Hi, next project: a metal-cutting band saw on its own stand, for small fabrication shops, railing makers and maintenance departments. They cut tube, flat and bar from 6 m lengths, square and at an angle, and today most use abrasive cutters that are loud and leave burrs. We plan 2,000 a year. Dealers will pay about €2,400, so it has to leave our works for €1,300 all in.

Cut square, it should take 150 mm round and 180 x 90 mm flat. At 45° it should take 110 mm round, and it should reach any angle up to 50°. Shops are narrow: count on 2 m free beside the saw. Stainless wants a blade speed of 10 m/min, aluminium 80. Up to 80 kg of bar may rest on the machine. People cut batches of pieces 100 to 300 mm long, so clamping and releasing must each take one quick hand movement, and the work must be held with at least 2.5 kN. The operator sets the pace of the cut, walks off, and finds it finished with the blade standing still. Carry at least 9 litres of coolant. The work should lie 800 to 1,000 mm above the floor, and the dry machine must stay under 190 kg, because our customers' lifting gear is modest.

Dealers stock blades of 2110 x 20 x 0.9 mm, so use those. The supply is 380 V three-phase with neutral. Nobody should be able to touch the teeth outside the cut. The saw must shut down if the blade breaks or a cover comes off, and it must never restart by itself after a power cut.

---

**What a 6 m bar and a fixed blade ask for**

The blade length fixes the size of the machine. The loads are 6 kN of pull on the wheels (3 kN in each run of the blade), about 4 kN in the vise, 80 kg of bar, and a bow that sinks by its own weight. A run has 17.6 x 0.9 mm of steel behind the teeth, so 3 kN gives 189 N/mm², on top of the bending round the wheels.

**Getting the blade round the work**

1. **The saw swings and the bar stays.** Turning the vise would move the end of a 6 m bar by 6 x sin 45° = 4.2 m, and there are 2 m. So the vise is fixed and the bow turns from 0 to 60° about an axis where the blade meets the fixed jaw.

2. **Wheels of 260 mm, 647 mm apart.** 2 x 647 + π x 260 = 2111 mm, which suits the blade.

3. **Wheels lean 40° from upright.** With the wheels lying flat, the returning blade would run beside the cut at table height and block the bar. With upright wheels it would have to twist 90° to cut downward. At 40° the twist is 50°, and the return run lies 260 x cos 40° = 199 mm above the cut. Wheels of 200 mm would leave 153 mm, with no room for a beam over 150 mm stock.

4. **One hollow cast-iron bow.** Two wheel housings with 6 mm walls are joined by a boxed beam. An aluminium bow of the same section would bend about 1.6 times as far. Hinge, wheel plane and guide seats are cut in one set-up.

5. **Guides turn the blade upright.** Each guide has one pair of side rollers and one back roller. The front guide slides 147 mm, so it can stand close to the stock.

**Slow for stainless, fast for aluminium**

6. **Inverter, two-pole motor and 36:1 worm gear.** The brief's range is 8:1; a two-speed motor gives 2:1. At 90 m/min the wheel turns at 110 rpm and the motor at 3,970, near 71 Hz; 4 Hz gives 5 m/min. At 50 Hz the torque at the wheel is 3.24 x 36 x 0.75 = 87 N m.

7. **A roller bearing behind the drive wheel.** The wheel overhangs, so the blade's pull puts 6 x 145.5 / 99 = 8.8 kN on this bearing. An NJ 207 (50 kN) lasts about 50,000 h at top speed.

8. **Tension that can be read.** A handwheel pulls the idler's slide through an oil-filled ring piston of 1,068 mm²; 6 kN shows as 56 bar. Disc springs push a disc off a switch if the blade breaks.

**A cut that finishes alone**

9. **Weight against oil.** A powered feed needs a pump set and valves, which the €1,300 cannot carry. Here the bow sinks on a 40 mm cylinder through a needle valve. An estimated 600 N gives 600 / 1,257 mm² = 4.8 bar. With the bow down, a spring takes about a third of its weight. The operator lifts the bow by hand.

10. **The stroke's end stops the blade.** A striker on the piston rod trips a switch, and the inverter ramps down. It runs again only at a new press of start.

**Holding and supporting the work**

11. **Screw for size, lever for pieces.** A Tr18x4 screw brings the jaw close. A quarter turn of a lever with a two-ramp face cam then moves it 3 mm. With 150 N at 165 mm and friction of 0.12, the cam gives about 4 kN. As it clamps, the lever drags on the thrust ring behind it. A loose ring would turn the screw back with 4,000 x 0.12 x 11 mm = 5.3 N m against the thread's 1.4, and the jaw would creep open over a batch. So a 10 mm pin in the jaw stands in a slot of the ring and keeps it from turning. The pin takes the lever's drag of 4,000 x 0.12 x 17 mm = 8.2 N m, which is 263 N at 31 mm.

12. **Base as tank and tray.** The welded base holds 11 litres, and its deck drains into it. A 12.7 mm plate under the deck carries the swivel, and a plate ties the vise bed to the deck's lip.

13. **Stand of 1.52 mm ribbed sheet.** Its panels weigh about 17 kg. Cast panels 8 mm thick would weigh about 71 kg and push the machine past 190 kg. The stand's 626 mm and the base's 146 mm put the deck at 772 mm, and the work at 890.

**Making 2,000 a year**

- *Sheet parts:* laser and press brake, so no press tools. The exception is the gusset: 16,000 a year justify a die.
- *Bow, swivel arm, table, jaw, wheels and slide:* sand-cast grey iron, with draft and machining stock.
- *Quick lever, tension handwheel, guide clamp and cylinder bracket:* sand-cast ductile iron.
- *Gearbox:* housing gravity die-cast in A356; covers and motor flange pressure die-cast in A380.
- *Shafts, screws, pins and cylinder parts:* turned. The worm is case hardened, and its journals are ground.
- *Guide heads:* milled from C45 bar.
- *Vise handwheel:* glass-filled nylon moulded over a steel bush.
- *Bought:* motor, inverter, switchgear, pump, bearings, seals, springs, valves, gauge, blade, roller stand, and the hobbed bronze worm wheel.

**Order of assembly**

1. Bolt up the stand; weld the base and bolt it on from below into blind bosses, so no screw pierces the tank.
2. Fit tank cover and pump, then pivot ring, swivel arm, table and mitre lock.
3. Fit jaw, cam lever, screw and handwheel.
4. Build the gearbox aside. Fit it to the bow with motor, tensioner, wheels, blade and guides.
5. Hang the bow, set its bearings, and add spring and filled cylinder.
6. Mount and wire the control box with its hood off, then close it.
7. Square the blade, set the stops, and test earth and interlocks.

**Check against the brief**

The guards and guard switches asked for below are still missing from the model and hold up its release.

- Square cuts: met, 170 mm round and 210 x 100 flat.
- At an angle: met, 130 mm round at 45°; reach 60°.
- Space beside the saw: met, the bar does not swing, and the bow reaches at most about 0.7 m from the swivel's axis, at its motor when raised.
- Blade speed: the range is met, 5 to 90 m/min. At 10 m/min the motor runs at only 8 Hz and its own fan hardly cools it, so long cuts in stainless are to be tested. If it gets too hot, it needs a separately driven fan.
- Clamping: about 4 kN on paper, with one lever movement to clamp and one to release. The pinned thrust ring keeps the lever's drag off the screw; that the jaw holds its setting over a batch is to be tested.
- Lengths: met, about 83 to 355 mm on square cuts. At an angle the front guide's lever hub comes near the offcut; its corner lies 276 mm along the blade from the swivel's axis and 100 mm beside it. At 45° that is 276 x cos 45° - 100 x sin 45° = 124 mm from the fixed jaw's line, so 110 mm round passes at 300 mm with the lever turned away; at 50° about 100 mm is left. The largest stock at 45° or 60°, which the brief does not ask for, is limited to 250 mm.
- 80 kg of bar: designed for 1,000 N on the table, to be tested. A 6 m bar also needs a roller stand beyond its middle, moved up as the bar gets shorter, or it tips. The saw is to come with that roller stand, which is not in the model yet, and its own stand is bolted to the floor through the four lower gussets.
- Coolant: met, 11 litres. Height: met, 890 mm.
- Mass: specified at 154 kg dry, about 165 as estimated. Within 190, to be weighed.
- Blade: met, 2110 mm suits the wheels' 2111, and the idler's slide moves 6 mm either way. Supply: met, the 380 V phases feed the inverter, and the neutral serves the pump and the control supply.
- Unattended cut, blade break, open bow cover, power return: provided for in the circuit, to be tested. The cover, blade-break and emergency switches lie in series with a contactor's coil. The bolted guards have no switch, which **misses** the brief: each needs one in that series. The switches' places have to be worked out, and a cable that follows the front guard as it slides.
- No reachable teeth: **missed.** Between the guides the blade is bare beside the stock. The front guard is open toward the throat, because it slides in beside the idler, so a finger can reach the blade's way into the idler housing. A telescoping wall must close the front guard, and sliding guards the gaps beside the stock; their room at an angle has to be worked out.
- €1,300: not costed; parts and labour have to be priced at 2,000 a year before release. Weight feed, hand lifting and sheet parts with hardly any press tools serve it.

Weak spots still open:

- There is no brake; after an emergency stop the worm's friction stops the blade, and the time must be measured. If a hand can reach the teeth first, the motor must get a brake.
- The front guide may give about 0.4 mm under 100 N sideways, to be tested. If cuts wander, it needs a stiffer bar.
- The cover's pocket for the open jaw passes only 0.5 mm from the teeth. Sheet tolerances can use that up, so its floor must be set further from them and its room over the jaw worked out again.
- Changing the blade means taking off the front guard.

design.py (build123d, millimetres) builds the pieces and their assembly, and ends with product, the parts list, where each made piece names the folder of its shop programs. Its other words: bodies: what moves as one, the first standing still; joins: how the copies of a body hold; joints: a tree, each at 0 in the pose drawn; stops: copies that meet at the end of a range; loops: pins that close a linkage; couples: gears, screws, belts and cables; followers: pushed along until they touch; springs: their two ends; order: each copy with the way it comes from, and how far; show: about six seconds of the product at work; carries: the load of its use; yearly: how many are made in a year; spec: the ratings, loads, sizes and flows of such a product; drives: what moves each axis; tools: tool points with their payload; harnesses: wires and cables with their ends, holds and runs, cut to length; fills: oil, gas, sand, potting or vacuum in a vessel, not drawn. Part 1 of 8:

FILE: design.py
"""Mitring metal band saw, 170 mm, with inverter drive, on a sheet steel stand."""
from functools import cache
from math import acos, atan2, cos, degrees, hypot, pi, radians, sin, sqrt, tan

from build123d import *


CUT, CLIP = Mode.SUBTRACT, Mode.INTERSECT
X, Y, Z = Vector(1, 0, 0), Vector(0, 1, 0), Vector(0, 0, 1)

# ---- Stock and standards
SHEET_THIN, SHEET, SHEET_THICK, PLATE_THIN, PLATE, PLATE_THICK = 1.52, 1.9, 3.04, 4.76, 6.35, 12.7
CLEAR = {3: 3.4, 4: 4.5, 5: 5.5, 6: 6.6, 8: 9, 10: 11, 12: 13.5}
PITCH = {3: 0.5, 4: 0.7, 5: 0.8, 6: 1, 8: 1.25, 10: 1.5, 12: 1.75, 16: 2, 20: 2.5, 24: 3}
FLATS = {4: 7, 5: 8, 6: 10, 8: 13, 10: 16, 12: 18, 16: 24}
CAP_HEAD = {3: (5.5, 2.5), 4: (7, 3), 5: (8.5, 4), 6: (10, 5), 8: (13, 6), 10: (16, 8)}  # ISO 4762: head, key
PAN_HEAD = {4: (8, 3.1)}  # ISO 7045: head, height
BUTTON_HEAD = {3: (5.7, 1.65, 2), 4: (7.6, 2.2, 2.5), 5: (9.5, 2.75, 3)}  # ISO 7380: head, height, key
HEX_HEAD = {6: 4, 8: 5.3, 10: 6.4}  # ISO 4017
NUT_HEIGHT = {4: 3.2, 5: 4.7, 6: 5.2, 8: 6.8, 10: 8.4, 12: 10.8}  # ISO 4032
WASHER = {4: (4.3, 9, 0.8), 5: (5.3, 10, 1), 6: (6.4, 12, 1.6), 8: (8.4, 16, 1.6), 10: (10.5, 20, 2), 24: (25, 44, 4)}  # ISO 7089
TOOTHED = {5: (5.3, 10, 0.6), 10: (10.5, 18, 0.9)}  # DIN 6798 A: their teeth bite through the powder coat
CLINCH = {4: (5.4, 7.9, 2), 5: (6.4, 8.7, 2)}  # self-clinching nuts: hole, body, height
BEARING = {607: (7, 19, 6), 6006: (30, 55, 13), 6204: (20, 47, 14), 6205: (25, 52, 15), "NJ 207": (35, 72, 17)}
SEAT_GRIP = 0.012  # interference of a bearing's tight seat, k5 or N7
G18, G18_PITCH, G14, G38, G14_PITCH = 9.73, 0.907, 13.16, 16.66, 1.337  # ISO 228 G1/8, G1/4 and G3/8
BLEED_RING = (4.2, 8, 1)  # DIN 7603, under an M4 bleed screw
DRAFT, POCKET_DRAFT, STOCK, CAST_FILLET = 1.2, 2, 3, 3  # of the sand castings; STOCK is machined off
DIE_STOCK, GRAVITY_STOCK, DIE_DRAFT = 0.6, 1.2, 1  # of the pressure and gravity die castings
GROOVE_W, GROOVE_DEPTH, PORT_FACE = 2.8, 1.65, 18  # for an O-ring of 2, from the face that it seals on; spot face of a port

# ---- Stand: origin on the floor, in its middle
STAND_L, STAND_W, STAND_H, STAND_X = 500, 490, 626, 95
RIB_X, RIB_FLAT, RIB_RUN, RIB_DEPTH = 138, 46, 32, 31
STAND_RETURN, STAND_SEAM, STAND_RECESS = 60, 36, 5
SEAM_BOLT_X, SEAM_BOLT_Z = 227, (80, 313, 546)
FOOT_Y = 230

# ---- Base: origin on the mitre axis, at the top of the stand
BASE_FRONT, BASE_REAR, TRAY_FRONT, SIDE_Y = STAND_X - STAND_L / 2, STAND_X + STAND_L / 2, -386, STAND_W / 2
INNER_Y = SIDE_Y - SHEET_THICK
DECK_H, RIM_H, DECK_END = 146, 173, 104
SLOPE_ANGLE, SLOPE_L = 45, 198
SLOT_AT, SLOT_L, SLOT_W = 94, 384, 50
FRONT_SCREW_AT, FRONT_SCREW_Y = 102, 228
TANK_X, TANK_H, TANK_SCREW_AT, LEDGE_L, LEDGE_W, DRAIN_Z = 223, 128, (100, 226), 222, 26, 22  # the tank takes the base's whole width
TANK_SCREW_XY = [(TANK_X + a * TANK_SCREW_AT[0], b * TANK_SCREW_AT[1]) for a in (-1, 1) for b in (-1, 1)]
RING_SCREW_XY = [(x, y) for x in (-36, 36) for y in (-36, 36)]
REST_X, REST_SCREW_X, REST_SCREW_Z = (-194, 4), (-165, -25), 112
SUPPORT_W, SUPPORT_SCREW_Y, SUPPORT_LOW_Z = 82, 27, 160
PUMP_X, PUMP_Y, PUMP_L, PUMP_W, PUMP_H, PUMP_PORT_Z = 236, -206, 92, 56, 62, 19
PUMP_SCREW_XY = [(-53, 19), (53, 19)]
HOSE_CLIP_R, HOSE_CLIP_REACH, LEAD_SCREW_XY = 6.3, 13, (300, -158)
HOSE_STUD_YZ = [(50, 137), (222, 137)]  # the pressure hose runs outside the rear wall and below its edge, where the raised bow cannot reach it at any mitre
DRIP_X, DRIP_W, DRIP_L, DRIP_LIP, DRIP_TILT, DRIP_HOOK_X = -26, 220, 195, 14, 7, 64
LOCK_Z, LOCK_REACH, LOCK_ROD, LOCK_SWING = 60, 353, 15.875, 38.4
LOCK_HUB_D, LOCK_HUB_H, LOCK_NUT_D, LOCK_NUT_H, LOCK_SOCKET, LOCK_SCREW_R, HUB_SCREW_L, HUB_SCREW_ANGLES = 76.2, 30, 36, 32, 20, 28, 16, (135, 225)
SUCTION_XY, GROMMET_HOLE, HOSE_D, TAIL_L = (150, -110), 16, 11, 22

# ---- Swivel: origin on the mitre axis, on the deck
DECK_Z, WORK_Z = STAND_H + DECK_H, 890
RING_D, RING_H, JOURNAL_D, HUB_TOP = 150, 12, 60, 64
SPINDLE_D, LOCK_THREAD, TABLE_THREAD, GREASE_Z, GREASE_ANGLE = 25, 24, 20, 24, 100
ARM_HALF, ARM_KNEE, ARM_TAPER, ARM_Z, MITRE_RANGE = 58, 100, 26, (14, 50), 60
MITRE_STOP_X, MITRE_STOP_Z, MITRE_STOP_GAP = 58, 26, 28
FAR_STOP_AT = 80  # along the arm's taper
SCALE_R, SCALE_T, SCALE_Z, SCALE_ZERO, SCALE_END, SCALE_LAND_W = 70, 0.76, (43, 57), -93, 12, 15.875
SCALE_TICKS = ((1, 4), (5, 6), (10, 8))  # degrees apart, length
SCALE_SCREW_ANGLES = (SCALE_ZERO + SCALE_END - 3, SCALE_ZERO - MITRE_RANGE - SCALE_END + 3)
HINGE_X, HINGE_Z, TOWER_R, TOWER_Y = 218, 913, 38, (-130, -55)
HINGE_H = HINGE_Z - DECK_Z
ARM_HEEL = [(152, -ARM_HALF, 20), (196, -106), (250, -106), (250, -36, 15)]  # the arm runs into the tower's whole width; the raised bow swings past its slanted corner
HINGE_D, HINGE_BORE, HINGE_BEARING_W, HINGE_CORE = 30, 55, 17, 48  # bearing 32006
UP_STOP_Y, UP_STOP_H, UP_STOP_TIP, UP_STOP_SEAT = -72, 48, -20, 10
DOWN_STOP_U, DOWN_STOP_Y, DOWN_STOP_W, DOWN_BOSS_H = -52, -39, -20, 86
SPRING_Y, SPRING_LOW, SPRING_HIGH = -42, (312, 24), (196, 74)  # (x, z) on the arm and (u, w) on the bow
TAIL_Y, PIN_HOLE, PIN_SEAT, PIN_SOCKET, SPINDLE_SOCKET = (-84, -62), 16, 18, 34, 28
BRACKET_SCREW_XZ = [(200, 48), (234, 48)]
CONSOLE_ARM_Z, CONSOLE_ARM_T = 110, 19.05
CONSOLE_SCREW_XY = [(x, y) for x in (196, 234) for y in (-152, -190)]

# ---- Table and vise: origin on the mitre axis, at working height
TABLE_D, TABLE_UNDER, CONE_Z, LAND_UNDER, LEDGE_X = 140, DECK_Z + HUB_TOP - WORK_Z, (-30, -12), -44, -26
JAW_H, JAW_STEP_H, JAW_BACK, FAR_JAW_Y, NEAR_JAW_Y = 82, 44, (20, 10), (7, 102, 133), (-75, -25)
VISE_Y, VISE_Z, BED_FRONT, BED_HALF, BED_UNDER = 91, -11, TRAY_FRONT + 2 * SHEET_THICK, 39, -38
BED_FEET_X = [(BED_FRONT - 12, -352), (-292, -259), (-168, -135)]
DOVETAIL_H, DOVETAIL_ROOT, DOVETAIL_ANGLE, DOVETAIL_PLAY = 8, 27, 60, 0.06
DOVETAIL_END, DOVETAIL_RUN_OUT, SKIRT_X, TABLE_PARTING = -74, 32, (-420, -129), -34
TABLE_DRAIN_D, TABLE_DRAIN_XY = 6.6, [(-320, VISE_Y), (-210, VISE_Y), (-90, VISE_Y)]  # drain the coolant, and hold the table on its fixture
JAW_FACE, JAW_END, JAW_PLATE, JAW_HALF, JAW_TOP, VISE_OPEN = -54, -525, 14, 41, 34, 213  # the widest stock, and the quick lever's stroke
JAW_OUTLINE = ((47, -STOCK, 22), (45.5, 58, 12), (26, JAW_H, 8))  # of the moving jaw's face: reach toward the blade, height, thickness
VISE_SCREW_D, VISE_PITCH, VISE_NUT_X, BED_SCREW_Z = 18, 4, (-372, -340), -22  # ISO 2904 Tr18x4
VISE_ROOT, VISE_GAP, VISE_FLANK, VISE_JOURNAL, VISE_NUT_HALF = 13.5, 1.5, 15, 19, (17, 14)  # VISE_GAP: the groove's floor in screw and nut
CAM_D, CAM_LEAD, CAM_X, CAM_LOBE, QUICK_LEAN, QUICK_SWING, QUICK_L = 46, 12, -531, 60, 44, 90, 206  # the lever clamps away and down, clear of the lowered tensioner
CAM_RING, CAM_STEP, CAM_TOOTH_H, CAM_RUN_OUT, CAM_STOCK = (13, CAM_D / 2 - 0.5), 130, 8, 15, 1.5  # CAM_STEP: degrees from +y to where the released lever rests on the jaw's tooth
THRUST_X, COLLAR_X, HANDWHEEL_X, HANDWHEEL_D, CRANK_R, CRANK_ANGLE = (-574, -562), -484, -586, 135, 58, 33
COLLAR_D, COLLAR_L, WHEEL_BUSH_D, WHEEL_BUSH_L, WHEEL_BORE, WHEEL_PIN_Z, WHEEL_PARTING = 28.575, 10, 25.4, 33, 14, 7, 27
STOP_ROD_D, STOP_ROD_X, STOP_ROD_Z, STOP_ROD_Y, STOP_ARM_Y, STOP_SCREW_Y, STOP_ARM_BORE = 14.287, -5, -26, (-388, -45), -295, -63, 14.5
STOP_RANGE = (-70, NEAR_JAW_Y[0] - STOP_ARM_Y - 16.2)  # up to where the arm's cast hub meets the table
POINTER_X, POINTER_Z, POINTER_PITCH = -4, -49, 12

# ---- Bow: origin on the hinge axis in the blade's plane; u along the blade, y, w up
# It cuts round, square and flat stock of 170, 170 and 210 x 100 straight; 130, 120 and 130 x 115 at 45 degrees; 70, 60 and 70 x 60 at 60 degrees.
# With the largest stock at 45 and 60 degrees, the guide's clamping lever is set to point away from the work, and its hub limits the offcut to a length of 250.
BOW_ANGLE, BOW_TOP = 26, 42
BLADE_W, BLADE_T, BLADE_MID, TOOTH_PITCH, TOOTH_H = 20, 0.9, -23, 5.08, 2.4
FRONT_GUIDE_U, REAR_GUIDE_U, ROLLER_GAP, BACK_ROLLER_AT = -412, -128, 0.04, 23
GUIDE_SCREW_AT, GUIDE_SCREW_W, GUIDE_L, GUIDE_TOP = (22, 36), 13, 42, 35
GUIDE_RECESS_U = -490  # the front guide draws back to here for stock of 210 x 100
BAR_Y, BAR_T, BAR_H, BAR_LOW, BAR_U = -34, 12.7, 34.925, -10, (-705, -426)
BAR_KNOB_U, BAR_STOP_U, CLAMP_U, CLAMP_W, CLAMP_L, PAD_END, CLAMP_LEVER_TURN = -694, -645, -504, 37, 50, -470, 62
BRUSH_U, BRUSH_W, BRUSH_D = -72, -51, 36

# ---- Wheel plane: u along the blade, s from the lower run up the leaning bow, n toward its face
WHEEL_LEAN, WHEEL_R, WHEEL_CENTRES, DRIVE_U = 40, 130, 647, 69
IDLER_U = DRIVE_U - WHEEL_CENTRES
RIM_N, EDGE_N, FACE_N, BEAM_N, BOW_WALL = -25, 15, 30, 50, 6
BOW_FRONT, BOW_REAR, BOW_LOW, BOW_HIGH, THROAT_U, THROAT_S = -724, 223, -27, 300, (-430, -74), 251
IDLER_SHELL = [(BOW_FRONT, 63), (-634, BOW_LOW), (PAD_END, BOW_LOW), (PAD_END, 18), (THROAT_U[0] - 8, 56), (THROAT_U[0], 114), (THROAT_U[0], BOW_HIGH), (-621, BOW_HIGH), (BOW_FRONT, 197)]
DRIVE_SHELL = [(THROAT_U[1], 73), (-20, 12), (-20, BOW_LOW), (120, BOW_LOW), (BOW_REAR, 76), (BOW_REAR, 197), (120, BOW_HIGH), (THROAT_U[1], BOW_HIGH)]
COVER_KNOB_US = [(u, s) for u in (-538, 45) for s in (-20, 288)]
SLIDE_U, SLIDE_HALF, SLIDE_FOOT, SLIDE_N, SLIDE_CHAMFER, KEEPER_N, SLIDE_RANGE = (-644, -534), 36, 47, (43, 77), 5, 55, (-6, 6)
KEEPER_U, KEEPER_T, KEEPER_SCREW_U, KEEPER_SCREW_S = (-658, -504), 7.94, (-636, -581, -526), 58
SLIDE_SCREW_US = [(-605, WHEEL_R), (-549, WHEEL_R - 15), (-549, WHEEL_R + 15)]
AXLE_BLOCK_U, AXLE_BLOCK_HALF, AXLE_BLOCK_N = (-617, -537), 25.4, 24
TENSION_N, LUG_L, STACK_L, STACK_POCKET, CELL_D, CELL_L, STAR_R, GAUGE_LEAN, STAR_TURN = 58, 34, 26.6, 23.6, 62, 32, 80, 14, -11
ROD_HOLE, GAUGE_PORT_Z, CELL_BORES, CELL_STEPS, CELL_SEAL_Z, THRUST_Z = 16.5, 12.5, (24, 28, 44), (11, 19), (7, 27), (40, 46)
CELL_STROKE, CELL_BLEED_Z, CELL_BLEED_FACE = 3, 21.2, 10
BREAK_SWITCH_U, BREAK_SWITCH_S, BREAK_SEAT_N = -699, 159, 72
BREAK_SLOT_S, BREAK_SCREW_PITCH, BREAK_SETTING = 181, 12, 3  # the switch's plate slides this far each way on its screws
CLIP_U, CLIP_S, CLIP_REACH, CLIP_R, CLIP_T = -686, 61, 10, 3.8, 1.6
DUCT_S, DUCT_N = 278, -7  # where the cable lies in the hollow beam
BOW_GLANDS = [(-512, DUCT_S, FACE_N), (6, DUCT_S, 42)]
NAME_PLATE_U, NAME_PLATE_S, NAME_PLATE_N, NAME_PLATE_L, NAME_PLATE_W = -250, 264, BEAM_N + 2, 146, 54
MANIFOLD_U, MANIFOLD_N, MANIFOLD_W, MANIFOLD_L, MANIFOLD_H, TAP_Z = -272, 24, 19.05, 50, 19.05, 10
HOSE_PAD_U, HOSE_PAD_N = 100, -5  # the screw of the pressure hose's clip
TOP_PADS = [(MANIFOLD_U, 17, MANIFOLD_N + MANIFOLD_L / 2), (HOSE_PAD_U, 8, EDGE_N - 2)]  # u, half the width, up to n
FOOT_SCREW_US, FOOT_DOWEL_US, FOOT_DOWEL = [(-20, 72), (-47, 138), (-20, 172)], [(-19, 110), (-47, 173)], (8, 30)  # ISO 2338 dowels take the twist of the cylinder's bracket
FOOT_US, FOOT_T = ((-58, -9), (61, 184)), 16
INTERLOCK_S, INTERLOCK_N, INTERLOCK_W, INTERLOCK_HOLES = 150, 7, 30, 22  # the cover's tongue switch, outside the rear wall

# ---- Worm gear: origin on the bow's face, z along the output shaft, x toward the motor
MOTOR_LEAN, GEAR_CENTRES, GEAR_Z, GEAR_MODULE, GEAR_TEETH, GEAR_FACE, GEAR_BACKLASH, GEAR_FLANK = 45, 63, 88, 2.5, 36, 25, 0.25, 20
GEAR_DRUM_D, GEAR_TOP, GEAR_SPIGOT, GEAR_FLANGE, GEAR_BOLTS, GEAR_COVER_BOLTS, GEAR_MOUTH = 144, 122, 70, 112, 124, 118, 104
WORM_END, WORM_BEARING_X, WORM_L, MOTOR_X, WORM_CAP_BOLTS = 68, (-62, 49), 46, 97, 66
WORM_D = 2 * GEAR_CENTRES - GEAR_MODULE * GEAR_TEETH
MOTOR_FLANGE, MOTOR_BOLTS, MOTOR_SPIGOT, MOTOR_SHAFT, MOTOR_SHAFT_L, MOTOR_D, MOTOR_L = 120, 100, 80, 19, 40, 156, 237  # IEC 80 B14

# ---- Feed cylinder: origin on its lower pin, z along the rod
CYLINDER_X, CYLINDER_Y, CYLINDER_Z, EYE_U, EYE_W = 121, -115, 803, -133, 122
BARREL_D, BARREL_BORE, BARREL_TOP, CAP_H, ROD_D, PISTON_Z = 50.8, 40, 187, 10, 15.875, 78
PORT_Z, VALVE_Y, BALL_VALVE_Z, U_BOLT_Z = (22, 155), -55, 121, (168, 183)
EYE_T, EYE_NECK = 17, 22
SWITCH_W, SWITCH_T, SWITCH_HOLES, SWITCH_AXIS, SWITCH_FREE, SWITCH_TRIP = 31, 30, 20, 12.5, 31, 3  # EN 50047

# ---- Control box: origin at its lower left front corner
BOX_AT, BOX_TURN, BOX_W, BOX_D, BOX_H = (147, -303), -43, 128, 140, 214
CONSOLE_X, CONSOLE_Y, CONSOLE_FRONT_H, CONSOLE_SLOPE = (-54, 176), (-18, 157), 52, 19
BOX_SCREW_XY = [(22, 58), (22, 116), (62, 116)]
BOX_GLAND_XY, CONDUIT_XY = (66, 25), (104, 40)
SMALL_GLAND_XY = {"pump": (84, 63), "bow": (109, 76), "end": (111, 101), "cover": (111, 124)}
DOOR_FLANGE, SILL_H, FOAM_T, FOAM_FITTED = 22, 10, 2, 1.35
DOOR_SCREW_YZ = [(y, z) for y in (13, BOX_D - 13) for z in (17, BOX_H - 9)]
CHEEK_SCREW_Y, CHEEK_SCREW_Z = (8, 131), BOX_H + 10
HANDLE_X, HANDLE_Z, HANDLE_PITCH = 97, 85, 120
DEVICE_HOLE, PANEL_T = 22.5, 0.91  # IEC 60947-5-1
CONTROLS = {"coolant": (-9, 56), "stop": (61, 56), "emergency": (131, 56), "speed": (61, 107), "start": (61, 150), "main": (-9, 134), "display": (131, 143)}
DISPLAY_W, DISPLAY_L = 34, 38

# ---- Electrics, on the box's left wall as (y, z), and on the console's tray
INVERTER_AT, INVERTER_W, INVERTER_H, INVERTER_D, INVERTER_HOLES = (99, 131), 72, 118, 112, 130
RAIL_Y, RAIL_L, RAIL_H, RAIL_HOLES, RAIL_Z = 33, 54, 7.5, 26, {"terminals": 68, "contactor": 125, "fuses": 184}  # EN 60715, 35 x 7.5
TERMINAL, SIGNAL_TERMINAL, CONTACTOR, FUSE = (5.2, 48, 42), (3.5, 48, 42), (45, 58, 57), (6.2, 56, 57)  # width, height, depth from the rail's face
TERMINALS = {**dict.fromkeys(("PE1", "PE2", "PE3", "N", "P"), TERMINAL[0]), **dict.fromkeys("12345", SIGNAL_TERMINAL[0])}  # with their widths
ENTRY, TWIN, POLE_PITCH, FUSES = 10, 6, 7.5, 4  # one wire to an entry; they go in at the front, ENTRY from each end, and a pole's second entry lies TWIN further in
SUPPLY_AT, SUPPLY_W, SUPPLY_L, SUPPLY_H, SUPPLY_HOLES = (141, 104), 51, 62, 28, 74
MOTOR_CABLE_D, EMC_NUT_H = 7.5, (6, 8.5)  # the nut's thread, and its height
CONTACT_DEPTH, CONTACT_PITCH, MAIN_BLOCK, MAIN_ROWS = 44, 24, 48, (-36, -54)
BOX_EARTH_AT, HOOD_EARTH_AT, BOND_AT, BASE_EARTH_AT = (88, 24), (92, BOX_H + 45), (100, 20), (-60, 137)
VENT_HOLE, FAN_AT, OUTLET_AT, FAN_W, FAN_T = 67, (44, 41), (20, BOX_H + 56), 60, 24  # in the back walls, as (x, z)
BRIDGE_X, BRIDGE_Y, TRAY_WAY_Y = {"buttons": 85, "mains": 99, "cord": 113}, 17, 30  # tie bridges in the tray, in front of its way for the wires


def at(point, way=Z):
    """A place at point with its z along way."""
    return Plane(origin=point, z_dir=way).location


def spot(frame, *point):
    return (frame * Pos(*point)).position


def way(frame, *direction):
    return spot(frame, *direction) - frame.position


def circle_of(d, count, start=0):
    return [(d / 2 * cos(radians(start + 360 * k / count)), d / 2 * sin(radians(start + 360 * k / count))) for k in range(count)]


def in_row(count, pitch):
    return [(k - (count - 1) / 2) * pitch for k in range(count)]


# ---- Frames of the modules
STAND, BASE, DECK, TABLE = Pos(STAND_X, 0, 0), Pos(0, 0, STAND_H), Pos(0, 0, DECK_Z), Pos(0, 0, WORK_Z)
SLOPE = BASE * Pos(BASE_FRONT, 0, 0) * Rot(0, SLOPE_ANGLE - 180, 0)  # x up the slope, z outward
PUMP = BASE * Pos(PUMP_X, PUMP_Y, TANK_H + SHEET_THICK)
DRIP = BASE * Pos(DRIP_X, -SIDE_Y, RIM_H)
LOCK = BASE * Pos(0, 0, LOCK_Z)
VISE = TABLE * Pos(0, VISE_Y, VISE_Z)
HANDWHEEL = VISE * Pos(HANDWHEEL_X, 0, 0) * Rot(CRANK_ANGLE, 0, 0) * Rot(0, -90, 0)
STOP_ARM = TABLE * Pos(STOP_ROD_X, STOP_ARM_Y, STOP_ROD_Z)
HINGE = Pos(HINGE_X, 0, HINGE_Z)
BOW = HINGE * Rot(0, BOW_ANGLE, 0)
LEAN = Pos(0, 0, BLADE_MID) * Rot(90 - WHEEL_LEAN, 0, 0) * Pos(0, BLADE_T / 2, 0)
UPRIGHT = LEAN.inverse()  # the bow's frame, seen from the wheel plane
WHEELS = BOW * LEAN
DRIVE, IDLER = WHEELS * Pos(DRIVE_U, WHEEL_R, 0), WHEELS * Pos(IDLER_U, WHEEL_R, 0)
TENSION = WHEELS * Pos(BOW_FRONT, WHEEL_R, TENSION_N) * Rot(0, -90, 0)  # z out along the rod, y along s
DISC_Z = STACK_L - STACK_POCKET
CELL = TENSION * Pos(0, 0, DISC_Z + SHEET_THICK) * Rot(0, 0, -GAUGE_LEAN)
GAUGE = CELL * Pos(0, CELL_D / 2 - 1, GAUGE_PORT_Z) * Rot(-90, 0, 0)
STAR = TENSION * Pos(0, 0, DISC_Z + SHEET_THICK + 49) * Rot(0, 0, STAR_TURN)
BREAK_SWITCH = WHEELS * Pos(BREAK_SWITCH_U, BREAK_SWITCH_S, BREAK_SEAT_N + PLATE_THIN) * Rot(0, 0, 90)
COVER_SWITCH = WHEELS * Pos(BOW_REAR + INTERLOCK_W / 2, INTERLOCK_S, INTERLOCK_N)
COVER_KEY = COVER_SWITCH * Pos(0, 0, RIM_N - SHEET_THIN - INTERLOCK_N)
CABLE_CLIPS = [WHEELS * Pos(CLIP_U, CLIP_S, FACE_N), BASE * Pos(*LEAD_SCREW_XY, TANK_H + SHEET_THICK) * Rot(0, 0, -90) * Pos(-CLIP_REACH, 0, 0)]
HOSE_STUDS = [BASE * Plane((BASE_REAR, *yz), x_dir=Z, z_dir=X).location for yz in HOSE_STUD_YZ]
HOSE_SCREW = WHEELS * Plane((HOSE_PAD_U, BOW_HIGH, HOSE_PAD_N), x_dir=-Z, z_dir=Y).location
HOSE_CLIPS = [seat * Pos(-HOSE_CLIP_REACH, 0, 0) for seat in (*HOSE_STUDS, HOSE_SCREW)]
MANIFOLD = WHEELS * Pos(MANIFOLD_U, BOW_HIGH, MANIFOLD_N) * Rot(-90, 0, 0)  # z off the beam, y toward the cover
FRONT_GUIDE, REAR_GUIDE = BOW * Pos(FRONT_GUIDE_U, 0, 0), BOW * Pos(REAR_GUIDE_U, 0, 0)
GUIDES = [(FRONT_GUIDE, -1), (REAR_GUIDE, 1)]
GEAR = DRIVE * Pos(0, 0, FACE_N) * Rot(0, 0, MOTOR_LEAN)
WORM = GEAR * Pos(0, GEAR_CENTRES, GEAR_Z) * Rot(0, 90, 0)  # z toward the motor
MOTOR = WORM * Pos(0, 0, MOTOR_X) * Rot(0, 180, 0)
EYE = spot(BOW, EYE_U, CYLINDER_Y, EYE_W)
CYLINDER_L = hypot(EYE.X - CYLINDER_X, EYE.Z - CYLINDER_Z)
CYLINDER_SHUT = hypot(HINGE_X + EYE_U - CYLINDER_X, HINGE_Z + EYE_W - CYLINDER_Z)
CYLINDER = Pos(CYLINDER_X, CYLINDER_Y, CYLINDER_Z) * Rot(0, degrees(atan2(EYE.X - CYLINDER_X, EYE.Z - CYLINDER_Z)), 0)
END_SWITCH_Z = round(CYLINDER_SHUT - EYE_NECK + SWITCH_TRIP - SWITCH_FREE)
END_SWITCH = CYLINDER * Plane((-BARREL_D / 2 - PLATE_THIN, 0, END_SWITCH_Z), x_dir=-Y, z_dir=-X).location
BOX = DECK * Pos(*BOX_AT, CONSOLE_ARM_Z) * Rot(0, 0, BOX_TURN)
DESK = Pos(0, CONSOLE_Y[0], BOX_H + CONSOLE_FRONT_H) * Rot(CONSOLE_SLOPE, 0, 0)  # the console's slope, seen from the box
PANEL = BOX * DESK
DEVICE = {name: PANEL * Pos(*xy, PANEL_T) for name, xy in CONTROLS.items()}
WALL = BOX * Plane((SHEET_THIN, 0, 0), x_dir=Y, z_dir=X).location
INVERTER = WALL * Pos(*INVERTER_AT)
RAIL = {row: WALL * Pos(RAIL_Y, z, RAIL_H) for row, z in RAIL_Z.items()}  # the middle of each rail's face
SUPPLY = BOX * Pos(*SUPPLY_AT, BOX_H + SHEET_THIN)
EARTH_POINTS = [WALL * Pos(*BOX_EARTH_AT), BOX * Plane((HOOD_EARTH_AT[0], CONSOLE_Y[1] - SHEET_THIN, HOOD_EARTH_AT[1]), x_dir=X, z_dir=-Y).location,
                BOX * Plane((BOND_AT[0], BOX_D, BOND_AT[1]), x_dir=Z, z_dir=Y).location, BASE * Plane((BASE_REAR, *BASE_EARTH_AT), x_dir=Y, z_dir=X).location]
FAN, AIR_OUTLET = (BOX * Plane((x, y, z), x_dir=X, z_dir=Y).location for (x, z), y in ((FAN_AT, BOX_D), (OUTLET_AT, CONSOLE_Y[1])))
DOOR = BOX * Pos(BOX_W - SHEET_THIN, 0, 0)  # the face that the box's cover seals on


# ---- Features. Each works on the open BuildPart. Across X a sketch has (y, z), across Y (x, z), across Z (x, y).
def across(axis, start, end, frame):
    low, high = sorted((start, end))
    plane = {"X": Plane.YZ.offset(low), "Y": Plane.XZ.offset(-high), "Z": Plane.XY.offset(low)}[axis]
    return Plane(frame * plane.location) if frame else plane


def outline(points, radius=0):
    """A polygon as a face; a third number in a point is that corner's radius."""
    flat = [p[:2] for p in points]
    area = sum(a[0] * b[1] - a[1] * b[0] for a, b in zip(flat, flat[1:] + flat[:1]))
    face = Face(Wire.make_polygon(flat if area > 0 else flat[::-1]))
    for p in points:
        if r := p[2] if len(p) > 2 else radius:
            face = face.fillet_2d(r, [face.vertices().sort_by_distance((*p[:2], 0))[0]])
    return face


def prism(axis, points, start, end, mode=Mode.ADD, radius=0, frame=None):
    with BuildSketch(across(axis, start, end, frame)) as section:
        add(outline(points, radius))
    extrude(section.sketch, abs(end - start), mode=mode)


def drafted(axis, section, parting, ends, mode=Mode.ADD, radius=0, draft=DRAFT, frame=None, edge=0):
    """A section (points or a face) that narrows by the draft from the parting to each of ends, where its edge may be rounded."""
    plane = across(axis, parting, parting, frame)
    face = plane * (outline(section, radius) if isinstance(section, list) else section)
    halves = []
    for end in ends:
        out = plane.z_dir * (parting - end if axis == "Y" else end - parting)
        half = Solid.extrude(face, out)
        half = half.draft([f for f in half.faces() if abs(f.normal_at().dot(out)) < 1e-3], Plane(plane.origin, z_dir=out), draft)
        halves.append(half.fillet(edge, half.faces().sort_by(Axis(plane.origin, out))[-1].edges()) if edge else half)
    add(halves[0].fuse(*halves[1:]) if halves[1:] else halves[0], mode=mode)


def oblong(a, b):
    return [(a[0], b[0]), (a[1], b[0]), (a[1], b[1]), (a[0], b[1])]


def block(x, y, z, mode=Mode.ADD, radius=0, axis="Z", frame=None):
    a, b, c = {"X": (y, z, x), "Y": (x, z, y), "Z": (x, y, z)}[axis]
    prism(axis, oblong(a, b), *c, mode, radius, frame)


def boss(axis, d, start, end, places=((0, 0),), mode=Mode.ADD, frame=None):
    with BuildSketch(across(axis, start, end, frame)) as section:
        with Locations(*places):
            Circle(d / 2)
    extrude(section.sketch, abs(end - start), mode=mode)


def holes(axis, d, start, end, places=((0, 0),), frame=None):
    boss(axis, d, start, end, places, CUT, frame)


def ball(d, centre, mode=Mode.ADD):
    add(Pos(*centre) * Solid.make_sphere(d / 2), mode=mode)


def hexagon(axis, flats, start, end, place=(0, 0), mode=Mode.ADD):
    prism(axis, [(place[0] + a, place[1] + b) for a, b in circle_of(flats / cos(pi / 6), 6)], start, end, mode)


def turned(profile, mode=Mode.ADD, frame=None, arc=360):
    """Revolves (radius, z) points about z."""
    frame = frame or Location()
    with BuildSketch(Plane(frame * Plane.XZ.location)) as section:
        add(outline(profile))
    revolve(section.sketch, Axis(frame.position, way(frame, 0, 0, 1)), arc, mode=mode)


def stepped(start, steps, bore=0, mode=Mode.ADD, frame=None):
    """A shaft along z from start, in steps of (diameter, up to z)."""
    ends = [start] + [z for _, z in steps]
    turned([(bore / 2, start), *[(d / 2, z) for k, (d, _) in enumerate(steps) for z in ends[k:k + 2]], (bore / 2, ends[-1])], mode, frame)


def shaft_profile(start, steps, lead=0.5):
    """(radius, z) points of a shaft in steps of (diameter, up to z), with a lead-in on both ends and on each shoulder that has room for one."""
    radii, ends, points = [0] + [d / 2 for d, _ in steps] + [0], [start] + [z for _, z in steps], []
    for before, after, z in zip(radii, radii[1:], ends):
        if abs(after - before) < 1.5 * lead:
            points += [(before, z), (after, z)]
        else:
            points += [(before, z), (after - lead, z), (after, z + lead)] if after > before else [(before, z - lead), (before - lead, z), (after, z)]
    return points


def folded(axis, line, t, start, end):
    """Sheet of thickness t to the left of line, bent at its corners with an inside radius of t."""
    line = [Vector(*p) for p in line]
    runs = [(b - a).normalized() for a, b in zip(line, line[1:])]
    near, far = [], []
    for p, a, b in zip(line, runs[:1] + runs, runs + runs[-1:]):
        turn, q = a.cross(b).Z, p + Z.cross(a + b) * (t / (1 + a.dot(b)))
        radii = (0, 0) if abs(turn) < 1e-6 else (2 * t, t) if turn > 0 else (t, 2 * t)
        near.append((p.X, p.Y, radii[0]))
        far.append((q.X, q.Y, radii[1]))
    prism(axis, near + far[::-1], start, end)


def blend(axis, sections, mode=Mode.ADD, frame=None):
    """A ruled loft through (place, points) sections."""
    loft([across(axis, place, place, frame) * outline(points) for place, points in sections], ruled=True, mode=mode)


def root_fillet(casting, radius=CAST_FILLET):
    """Rounds the inside corners where the last feature meets the casting."""
    sides = {}
    for face in casting.faces():
        for edge in face.edges():
            sides.setdefault(edge, []).append((face, edge))

    def hollow(edge):
        (face, run), (other, _) = sides[edge][0], sides[edge][-1]
        a, b = face.normal_at(edge @ 0.5), other.normal_at(edge @ 0.5)
        return (a - b).length > 0.25 and a.cross(b).dot(run % 0.5) < 0

    fillet(sorted(filter(hollow, casting.edges(Select.LAST)), key=lambda edge: [round(v, 2) for v in edge @ 0.5]), radius)


def inset(points, by):
    """An anticlockwise polygon with its sides moved inward; by is one size, or one for each side."""
    by = by if isinstance(by, list) else [by] * len(points)
    points = [Vector(*p) for p in points]
    runs = [(b - a).normalized() for a, b in zip(points, points[1:] + points[:1])]
    moved = [p + (runs[k - 1] * -by[k] + runs[k] * by[k - 1]) / runs[k - 1].cross(runs[k]).Z for k, p in enumerate(points)]
    return [(p.X, p.Y) for p in moved]


def both_sides(half, middle=0):
    """A section that is symmetric in its first coordinate, from its right half."""
    return [(middle + p[0], *p[1:]) for p in half] + [(middle - p[0], *p[1:]) for p in half[::-1]]


ALONG_X, ALONG_Y = Rot(0, 90, 0), Rot(-90, 0, 0)


# ---- Standard parts
@cache
def make_ring(bore, d, h):
    with BuildPart() as ring:
        stepped(0, [(d, h)], bore)
    return ring.part


def chamfered_ring(bore, d, h, edge=0.5, frame=None):
    turned([(bore / 2, 0), (d / 2 - edge, 0), (d / 2, edge), (d / 2, h - edge), (d / 2 - edge, h), (bore / 2, h)], frame=frame)


def make_washer(d):
    return make_ring(*WASHER[d])


@cache
def make_toothed_washer(d):
    bore, outside, t = TOOTHED[d]
    with BuildPart() as washer:  # pressed flat
        add(make_ring(bore, outside, t))
        with PolarLocations(outside / 2, 12):
            Box(outside / 5, t / 2, 2 * t, mode=CUT)
    return washer.part


def shank(d, length):
    return [(0, -length), (d / 2 - 0.6, -length), (d / 2, 0.6 - length), (d / 2, 0)]


@cache
def make_cap_screw(d, length):
    head, key = CAP_HEAD[d]
    with BuildPart() as screw:
        turned([*shank(d, length), (head / 2, 0), (head / 2, 0.9 * d), (head / 2 - 0.1 * d, d), (0, d)])
        hexagon("Z", key, 0.45 * d, d, mode=CUT)
    return screw.part


@cache
def make_button_screw(d, length):
    head, height, key = BUTTON_HEAD[d]
    with BuildPart() as screw:
        turned([*shank(d, length), (head / 2, 0), (head / 2, 0.15 * height), (0.36 * head, height, 0.6 * height), (0, height)])
        hexagon("Z", key, 0.4 * height, height, mode=CUT)
    return screw.part


@cache
def make_pan_screw(d, length):
    head, height = PAN_HEAD[d]
    with BuildPart() as screw:
        turned([*shank(d, length), (head / 2, 0), (head / 2, 0.45 * height), (0.33 * head, height, 0.5 * height), (0, height)])
        for axis in "XY":  # cross recess
            prism(axis, both_sides([(0.15 * d, 0.3 * height), (0.55 * d, height)]), -0.11 * d, 0.11 * d, CUT)
    return screw.part


@cache
def make_set_screw(d, length):
    with BuildPart() as screw:
        turned([*shank(d, length), (0, 0)])
        hexagon("Z", d / 2, -0.5 * d, 0, mode=CUT)
    return screw.part


def chamfered_hexagon(flats, h):
    edge = min(0.06 * flats, h / 4)
    hexagon("Z", flats, 0, h)
    turned([(0, 0), (0.49 * flats, 0), (0.59 * flats, edge), (0.59 * flats, h - edge), (0.49 * flats, h), (0, h)], CLIP)


@cache
def make_hex_bolt(d, length):
    with BuildPart() as bolt:
        chamfered_hexagon(FLATS[d], HEX_HEAD[d])
        turned([*shank(d, length), (0, 0)])
    return bolt.part


@cache
def make_nut(d, h=None, flats=None):
    h = h or NUT_HEIGHT[d]
    with BuildPart() as nut:
        chamfered_hexagon(flats or FLATS[d], h)
        holes("Z", d, 0, h)
    return nut.part


def make_insert_nut():
    with BuildPart() as nut:  # ISO 7040 M12
        add(make_nut(12))
        turned([(6, NUT_HEIGHT[12]), (8.45, NUT_HEIGHT[12]), (7.2, 14.4, 1), (6, 14.4)])
    return nut.part


@cache
def make_clinch_nut(d):
    hole, body, h = CLINCH[d]
    with BuildPart() as nut:
        stepped(-0.9, [(hole, 0), (body, h)], d)
    return nut.part


@cache
def make_insert(d, length):
    with BuildPart() as insert:
        stepped(-length, [(d + 1, 0)], d)
    return insert.part


@cache
def make_clinch_stud(d, length):
    with BuildPart() as stud:
        turned([(0, 0), (d / 2, 0), (d / 2, length - 0.5), (d / 2 - 0.5, length), (0, length)])
    return stud.part


def make_grease_nipple():
    with BuildPart() as nipple:  # DIN 71412 A M6
        turned([*shank(6, 5.5), (3, 3), (2.45, 4.4), (2.45, 5.8), (3.25, 6.8), (3.25, 7.9), (1.6, 10.5), (1, 10.5), (1, 10), (0, 10)])
        prism("Z", circle_of(7 / cos(pi / 6), 6, 30), 0, 3)
        with Locations((0, 0, 9.6)):
            Sphere(0.9)
        holes("Z", 2.5, -5.5, 3)
    return nipple.part


def bearing_ring(number, seat, play):
    bore, d, width = BEARING[number]
    r, race = bore / 2 + 0.16 * (d - bore) + play, 0.1 * width
    with BuildPart() as ring:
        turned([(seat / 2, 0), (r, 0), (r, width / 2 - race), (r + race, width / 2), (r, width / 2 + race), (r, width), (seat / 2, width)])
    return ring.part


def make_inner_ring(number):
    return bearing_ring(number, BEARING[number][0], 0)


def make_outer_ring(number):
    return bearing_ring(number, BEARING[number][1], 0.05)


@cache
def make_key(length):
    with BuildPart() as key:  # DIN 6885 A 8 x 7, along z, its back toward +x
        with BuildSketch(Plane.YZ):
            SlotOverall(length, 8, rotation=90)
        extrude(amount=7)
    return key.part


@cache
def make_o_ring(bore, cord):
    with BuildPart() as ring:
        Torus((bore + cord) / 2, cord / 2)
    return ring.part


@cache
def make_gland(d, flats, height, cable):
    with BuildPart() as gland:
        turned([(cable / 2, -8), (d / 2, -8), (d / 2, 0), (0.47 * flats, 0), (0.47 * flats, height, 0.3 * (flats - cable)), (cable / 2, height)])
        hexagon("Z", flats, 0, 3.5)
        hexagon("Z", flats, 5.5, 0.7 * height)
        holes("Z", cable, 0, height)
    return gland.part


@cache
def make_conduit_fitting():
    with BuildPart() as fitting:  # M25; it seals on the cable, and its two tongues catch in the conduit's corrugations
        stepped(-8, [(25, 0), (30, 28), (32, 32)])
        hexagon("Z", 32, 0, 3.5)
        stepped(-8, [(19, 0), (7.6, 8), (25.8, 32)], mode=CUT)
        for side in (Rot(0, 0, 0), Rot(0, 0, 180)):
            prism("Y", [(-6, 15), (6, 15), (6, 16.5), (-4.5, 16.5), (-4.5, 22.5), (6, 22.5), (6, 24), (-6, 24)], 10, 16, CUT, frame=side)
    return fitting.part


def screen_contact(d, start, end):
    """A ring of fingers that close round the motor cable's bared braid."""
    stepped(start, [(d, end)], MOTOR_CABLE_D + 0.1)
    with Locations((0, 0, (start + end) / 2)), PolarLocations(0, 4, angular_range=180):
        Box(d - 3, 0.6, end - start, mode=CUT)


def make_emc_fitting():
    with BuildPart() as fitting:
        add(make_conduit_fitting())
        screen_contact(20, -5, -4)
    return fitting.part


def make_emc_nut():
    thread_l, h = EMC_NUT_H
    with BuildPart() as nut:  # its teeth bite through the powder coat
        chamfered_hexagon(30, h)
        stepped(0, [(25, thread_l), (19, h)], mode=CUT)
        screen_contact(20, h - 1.5, h - 0.5)
    return nut.part


@cache
def make_hose_tail():
    with BuildPart() as tail:  # G1/8, for a hose of 8
        barbs = [p for z in (7, 12, 17) for p in ((3.9, z), (4.6, z))]
        turned([(2.5, -7), (G18 / 2, -7), (G18 / 2, 0), (3.9, 0), *barbs, (3.7, TAIL_L), (2.5, TAIL_L)])
        hexagon("Z", 13, 0, 4)
        holes("Z", 5, 0, 4)
    return tail.part


@cache
def make_star_knob(d, thread, length):
    with BuildPart() as knob:
        with BuildSketch(Plane.XY.offset(-length)) as star:
            Circle(d / 2 - 0.1)
            with PolarLocations(0.62 * d, 6, 30):
                Circle(0.22 * d, mode=CUT)
            fillet(star.vertices().filter_by(lambda corner: abs(corner.Y) > 0.01), 0.08 * d)
        extrude(amount=length + d)
        turned([*shank(thread, length), (0.22 * d, 0), (0.24 * d, 0.32 * d), (d / 2, 0.36 * d), (d / 2, 0.66 * d, 0.14 * d), (0, 0.66 * d)], CLIP)
    return knob.part


@cache
def make_taper_handle(length):
    with BuildPart() as handle:  # turns on, or is drawn up by, an M8 cap screw
        turned([(4.2, 0), (8, 0), (11, length - 12), (10.5, length, 2.5), (7, length), (7, length - 10), (4.2, length - 10)])
    return handle.part


@cache
def make_limit_switch():
    with BuildPart() as body:  # back on z = 0, holes on y = 0, plunger toward +y
        block((-SWITCH_W / 2, SWITCH_W / 2), (-40, 8), (0, SWITCH_T), radius=2)
        block((-11, 11), (8, 16), (2, 24), radius=3, axis="Y")
        block((-13, 13), (-32, -8), (SWITCH_T - 0.5, SWITCH_T), CUT, 2)
        with BuildPart(mode=CUT):  # seam of its lid
            block((-SWITCH_W / 2, SWITCH_W / 2), (-40, -5), (SWITCH_T - 5, SWITCH_T))
            block((-SWITCH_W / 2, SWITCH_W / 2), (-40, -5.5), (SWITCH_T - 4.5, SWITCH_T), CUT)
            block((0.6 - SWITCH_W / 2, SWITCH_W / 2 - 0.6), (-39.4, 0), (0, SWITCH_T - 0.6), CUT, 2)
        for place in (Pos(0, -36, SWITCH_T), *[at((x, 16, z), Y) for x in (-8, 8) for z in (5, 21)]):  # screws of lid and head
            stepped(0, [(3.6, 1)], frame=place)
            block((-2, 2), (-0.3, 0.3), (0.4, 1), CUT, frame=place)
        stepped(-62, [(15, -56), (18, -40)], frame=Pos(0, 0, 19) * ALONG_Y)
        hexagon("Y", 20, -55, -45, (0, 19))
        holes("Y", 6.5, -62, -50, [(0, 19)])
        holes("Z", 4.3, 0, SWITCH_T, [(side * SWITCH_HOLES / 2, 0) for side in (-1, 1)])
        holes("Y", 8.1, -3, 16, [(0, SWITCH_AXIS)])
    return body.part


@cache
def make_switch_plunger():
    with BuildPart() as plunger:
        boss("Y", 8, 4, SWITCH_FREE - 2.5, [(0, SWITCH_AXIS)])
        block((-4, 4), (SWITCH_FREE - 9.5, SWITCH_FREE), (SWITCH_AXIS - 2.3, SWITCH_AXIS + 2.3), CUT)  # fork of the roller
        boss("Z", 2.5, SWITCH_AXIS - 3.7, SWITCH_AXIS + 3.7, [(0, SWITCH_FREE - 4.5)])
        boss("Z", 9, SWITCH_AXIS - 2, SWITCH_AXIS + 2, [(0, SWITCH_FREE - 4.5)])
    return plunger.part


# ---- Stand
def rib_line(x):
    y = -STAND_W / 2
    return [(x - RIB_FLAT / 2 - RIB_RUN, y), (x - RIB_FLAT / 2, y + RIB_DEPTH), (x + RIB_FLAT / 2, y + RIB_DEPTH), (x + RIB_FLAT / 2 + RIB_RUN, y)]


SEAM_Y = STAND_W / 2 - STAND_RETURN

def make_stand_side():
    x, y = STAND_L / 2, -STAND_W / 2
    with BuildPart() as panel:
        folded("Z", [(STAND_SEAM - x, -SEAM_Y), (-x, -SEAM_Y), (-x, y), *rib_line(-RIB_X), *rib_line(RIB_X), (x, y), (x, -SEAM_Y), (x - STAND_SEAM, -SEAM_Y)], SHEET_THIN, 0, STAND_H)
        holes("Y", CLEAR[8], -SEAM_Y - SHEET_THIN, -SEAM_Y, [(side * SEAM_BOLT_X, z) for side in (-1, 1) for z in SEAM_BOLT_Z])
    return panel.part


def make_stand_end():
    face, edge = STAND_RECESS - STAND_L / 2, STAND_SEAM - STAND_L / 2
    with BuildPart() as panel:
        folded("Z", [(edge, SEAM_Y), (face, SEAM_Y), (face, -SEAM_Y), (edge, -SEAM_Y)], SHEET_THIN, 0, STAND_H - 2)
        holes("Y", CLEAR[8], -SEAM_Y, SEAM_Y, [(-SEAM_BOLT_X, z) for z in SEAM_BOLT_Z])
    return panel.part


def make_stand_gusset():
    with BuildPart() as gusset:
        prism("Z", [(x, y + FOOT_Y) for x, y in rib_line(0)], 0, SHEET_THICK, radius=SHEET_THIN)
        holes("Z", CLEAR[10], 0, SHEET_THICK)
    return gusset.part


# ---- Base
DECK_UNDER = DECK_H - SHEET_THICK
BASE_BOLT_XY = [(STAND_X + a * RIB_X, b * FOOT_Y) for a in (-1, 1) for b in (-1, 1)]
BASE_BOSS_D, BASE_BOSS_L, BASE_BOSS_THREAD = 19.05, 24, 16
SLEEVE_Z = (LOCK_Z + LOCK_NUT_H / 2 + WASHER[24][2], DECK_UNDER - PLATE_THICK)
SLEEVE_D, SLEEVE_WALL, DRAIN_BOSS_D, DRAIN_BOSS_L = 44.45, 9, 25.4, 12
STOP_BLOCK_W, STOP_BLOCK_T, STOP_BLOCK_H = 31.75, 15.875, 38
LEDGE_SCREW_XY = [(x - TANK_X, y) for x, y in TANK_SCREW_XY if y > 0]
PUMP_NUT_XY = [(PUMP_X + x, PUMP_Y + y) for x, y in PUMP_SCREW_XY]


def make_base_near_side(rest=False):
    with BuildPart() as side:
        prism("Y", [(BASE_FRONT, 0), (BASE_REAR, 0), (BASE_REAR, DECK_H), (DECK_END, DECK_H), (DECK_END - 15, RIM_H), (TRAY_FRONT, RIM_H), (TRAY_FRONT, DECK_UNDER),
                    (BASE_FRONT - DECK_UNDER / tan(radians(SLOPE_ANGLE)), DECK_UNDER)], 0, SHEET_THICK)
        if rest:
            holes("Y", CLEAR[8], 0, SHEET_THICK, [(x, REST_SCREW_Z) for x in REST_SCREW_X])
    return side.part


def make_base_far_side():
    return make_base_near_side(rest=True)


def make_base_floor():
    with BuildPart() as floor:
        folded("Y", [(BASE_FRONT + 2, 0), (BASE_REAR, 0), (BASE_REAR, DECK_H)], SHEET_THICK, -INNER_Y, INNER_Y)
        holes("Z", CLEAR[10], 0, SHEET_THICK, BASE_BOLT_XY)
        holes("X", 14, BASE_REAR - SHEET_THICK, BASE_REAR, [(0, DRAIN_Z)])  # drain
        holes("X", 5, BASE_REAR - SHEET_THICK, BASE_REAR, [BASE_EARTH_AT, *HOSE_STUD_YZ])  # studs for the earth wire and the hose clips
    return floor.part


def make_deck():
    with BuildPart() as deck:  # its rear leg is the tank's front wall
        folded("Y", [(TRAY_FRONT, RIM_H), (TRAY_FRONT, DECK_UNDER), (DECK_END - SHEET_THICK, DECK_UNDER), (DECK_END - SHEET_THICK, SHEET_THICK)], SHEET_THICK, -INNER_Y, INNER_Y)
        holes("Z", SPINDLE_D + 2, DECK_UNDER, DECK_H)
        holes("Z", CLEAR[6], DECK_UNDER, DECK_H, RING_SCREW_XY)
        holes("X", CLEAR[8], TRAY_FRONT, TRAY_FRONT + SHEET_THICK, [(VISE_Y + side * SUPPORT_SCREW_Y, SUPPORT_LOW_Z) for side in (-1, 1)])
    return deck.part


def make_pivot_plate():
    with BuildPart() as plate:  # carries the swivel from side to side
        block((-55, 55), (-INNER_Y, INNER_Y), (0, PLATE_THICK))
        holes("Z", SPINDLE_D + 1, 0, PLATE_THICK)
        holes("Z", 6, 0, PLATE_THICK, RING_SCREW_XY)
    return plate.part


def make_pivot_sleeve():
    return make_ring(SLEEVE_D - 2 * SLEEVE_WALL, SLEEVE_D, SLEEVE_Z[1] - SLEEVE_Z[0])


def make_tank_ledge():
    with BuildPart() as ledge:  # carries the tank's cover, and drains at both ends
        folded("X", [(INNER_Y, -LEDGE_W), (INNER_Y, 0), (INNER_Y - LEDGE_W, 0)], SHEET_THICK, -LEDGE_L / 2, LEDGE_L / 2)
        holes("Z", 5, -SHEET_THICK, 0, LEDGE_SCREW_XY)
    return ledge.part


def make_base_boss():
    with BuildPart() as nut:  # blind, and welded all round, so that no screw passes through the tank's floor
        boss("Z", BASE_BOSS_D, 0, BASE_BOSS_L)
        holes("Z", 10, 0, BASE_BOSS_THREAD)
    return nut.part


def make_drain_boss():
    return make_ring(G14, DRAIN_BOSS_D, DRAIN_BOSS_L)


def make_tank_cover():
    with BuildPart() as cover:
        block((DECK_END + 1, BASE_REAR - SHEET_THICK - 1), (1 - INNER_Y, INNER_Y - 1), (0, SHEET_THICK), radius=3)
        holes("Z", CLEAR[5], 0, SHEET_THICK, TANK_SCREW_XY)
        holes("Z", CLINCH[5][0], 0, SHEET_THICK, PUMP_NUT_XY)
        holes("Z", CLINCH[4][0], 0, SHEET_THICK, [LEAD_SCREW_XY])
        holes("Z", 4, 0, SHEET_THICK, [(DECK_END + 16 + 10 * i, 10 * j) for i in range(5) for j in range(-5, 6)])  # strainer
        holes("Z", GROMMET_HOLE, 0, SHEET_THICK, [SUCTION_XY])
    return cover.part


def make_suction_grommet():
    with BuildPart() as grommet:
        stepped(-2, [(GROMMET_HOLE + 4, 0), (GROMMET_HOLE, SHEET_THICK), (GROMMET_HOLE + 4, SHEET_THICK + 2)], HOSE_D + 0.2)
    return grommet.part


def make_suction_strainer():
    with BuildPart() as strainer:  # stands on the tank's floor
        turned([(0, 0), (16, 0, 2), (16, 24, 3), (4, 26), (4, 44), (2.5, 44), (2.5, 22), (14.5, 22), (14.5, 3), (0, 3)])
        with Locations((0, 0, 13)), PolarLocations(15, 18):
            Box(4, 1.2, 14, mode=CUT)
    return strainer.part


def make_front_plate():
    with BuildPart() as plate:
        block((2, SLOPE_L), (0.5 - INNER_Y, INNER_Y - 0.5), (-SHEET, 0))
        with BuildSketch():
            with Locations((SLOT_AT, 0)):
                SlotOverall(SLOT_L, SLOT_W, rotation=90)
        extrude(amount=-SHEET, mode=CUT)
        holes("Z", CLEAR[8], -SHEET, 0, [(FRONT_SCREW_AT, side * FRONT_SCREW_Y) for side in (-1, 1)])
    return plate.part


def make_front_tab():
    half = INNER_Y - FRONT_SCREW_Y
    with BuildPart() as tab:
        block((-60, 60), (-half, half), (-PLATE, 0))
        holes("Z", 8, -PLATE, 0)
    return tab.part


def make_stop_block():
    with BuildPart() as stop:
        block((-STOP_BLOCK_W / 2, STOP_BLOCK_W / 2), (0, STOP_BLOCK_T), (0, STOP_BLOCK_H))
        holes("Y", 10, 0, STOP_BLOCK_T, [(0, MITRE_STOP_Z)])
    return stop.part


def make_stock_rest():
    top = WORK_Z - STAND_H
    with BuildPart() as rest:  # its flange carries long stock at working height
        folded("X", [(40, top), (0, top), (0, REST_SCREW_Z - 22)], SHEET_THICK, *REST_X)
        holes("Y", CLEAR[8], 0, SHEET_THICK, [(x, REST_SCREW_Z) for x in REST_SCREW_X])
    return rest.part


def make_drip_tray():
    with BuildPart() as tray:
        folded("Y", [(-DRIP_W / 2, DRIP_LIP), (-DRIP_W / 2, 0), (DRIP_W / 2, 0), (DRIP_W / 2, DRIP_LIP)], SHEET_THIN, 8 - DRIP_L, 8)
        prism("X", [(8 - DRIP_L, 7), (32 - DRIP_L, DRIP_LIP), (8 - DRIP_L, DRIP_LIP)], -DRIP_W, DRIP_W, CUT)
    return tray.part


def make_drip_hook():
    rise = tan(radians(DRIP_TILT))
    with BuildPart() as hook:  # its slot drops over the base's rim
        prism("X", [(8, -22), (8, 3 - 8 * rise), (-48, 3 + 48 * rise), (-48, -18), (0, -22)], -SHEET_THICK / 2, SHEET_THICK / 2)
        block((-5, 5), (0, SHEET_THICK + 0.6), (-22, 0), CUT)
    return hook.part


def make_bed_support():
    top = WORK_Z - STAND_H
    with BuildPart() as support:
        block((0, SHEET_THICK), (-SUPPORT_W / 2, SUPPORT_W / 2), (DECK_H + 4, top - 11), radius=3, axis="X")
        block((0, SHEET_THICK), (-16, 16), (top - 42, top + 20), CUT, 15, "X")
        for y in (-SUPPORT_SCREW_Y, SUPPORT_SCREW_Y):
            holes("X", CLEAR[8], 0, SHEET_THICK, [(y, SUPPORT_LOW_Z)])
            block((0, SHEET_THICK), (y - 4.5, y + 4.5), (top + BED_SCREW_Z - 16, top + BED_SCREW_Z + 5), CUT, 4.4, "X")
    return support.part
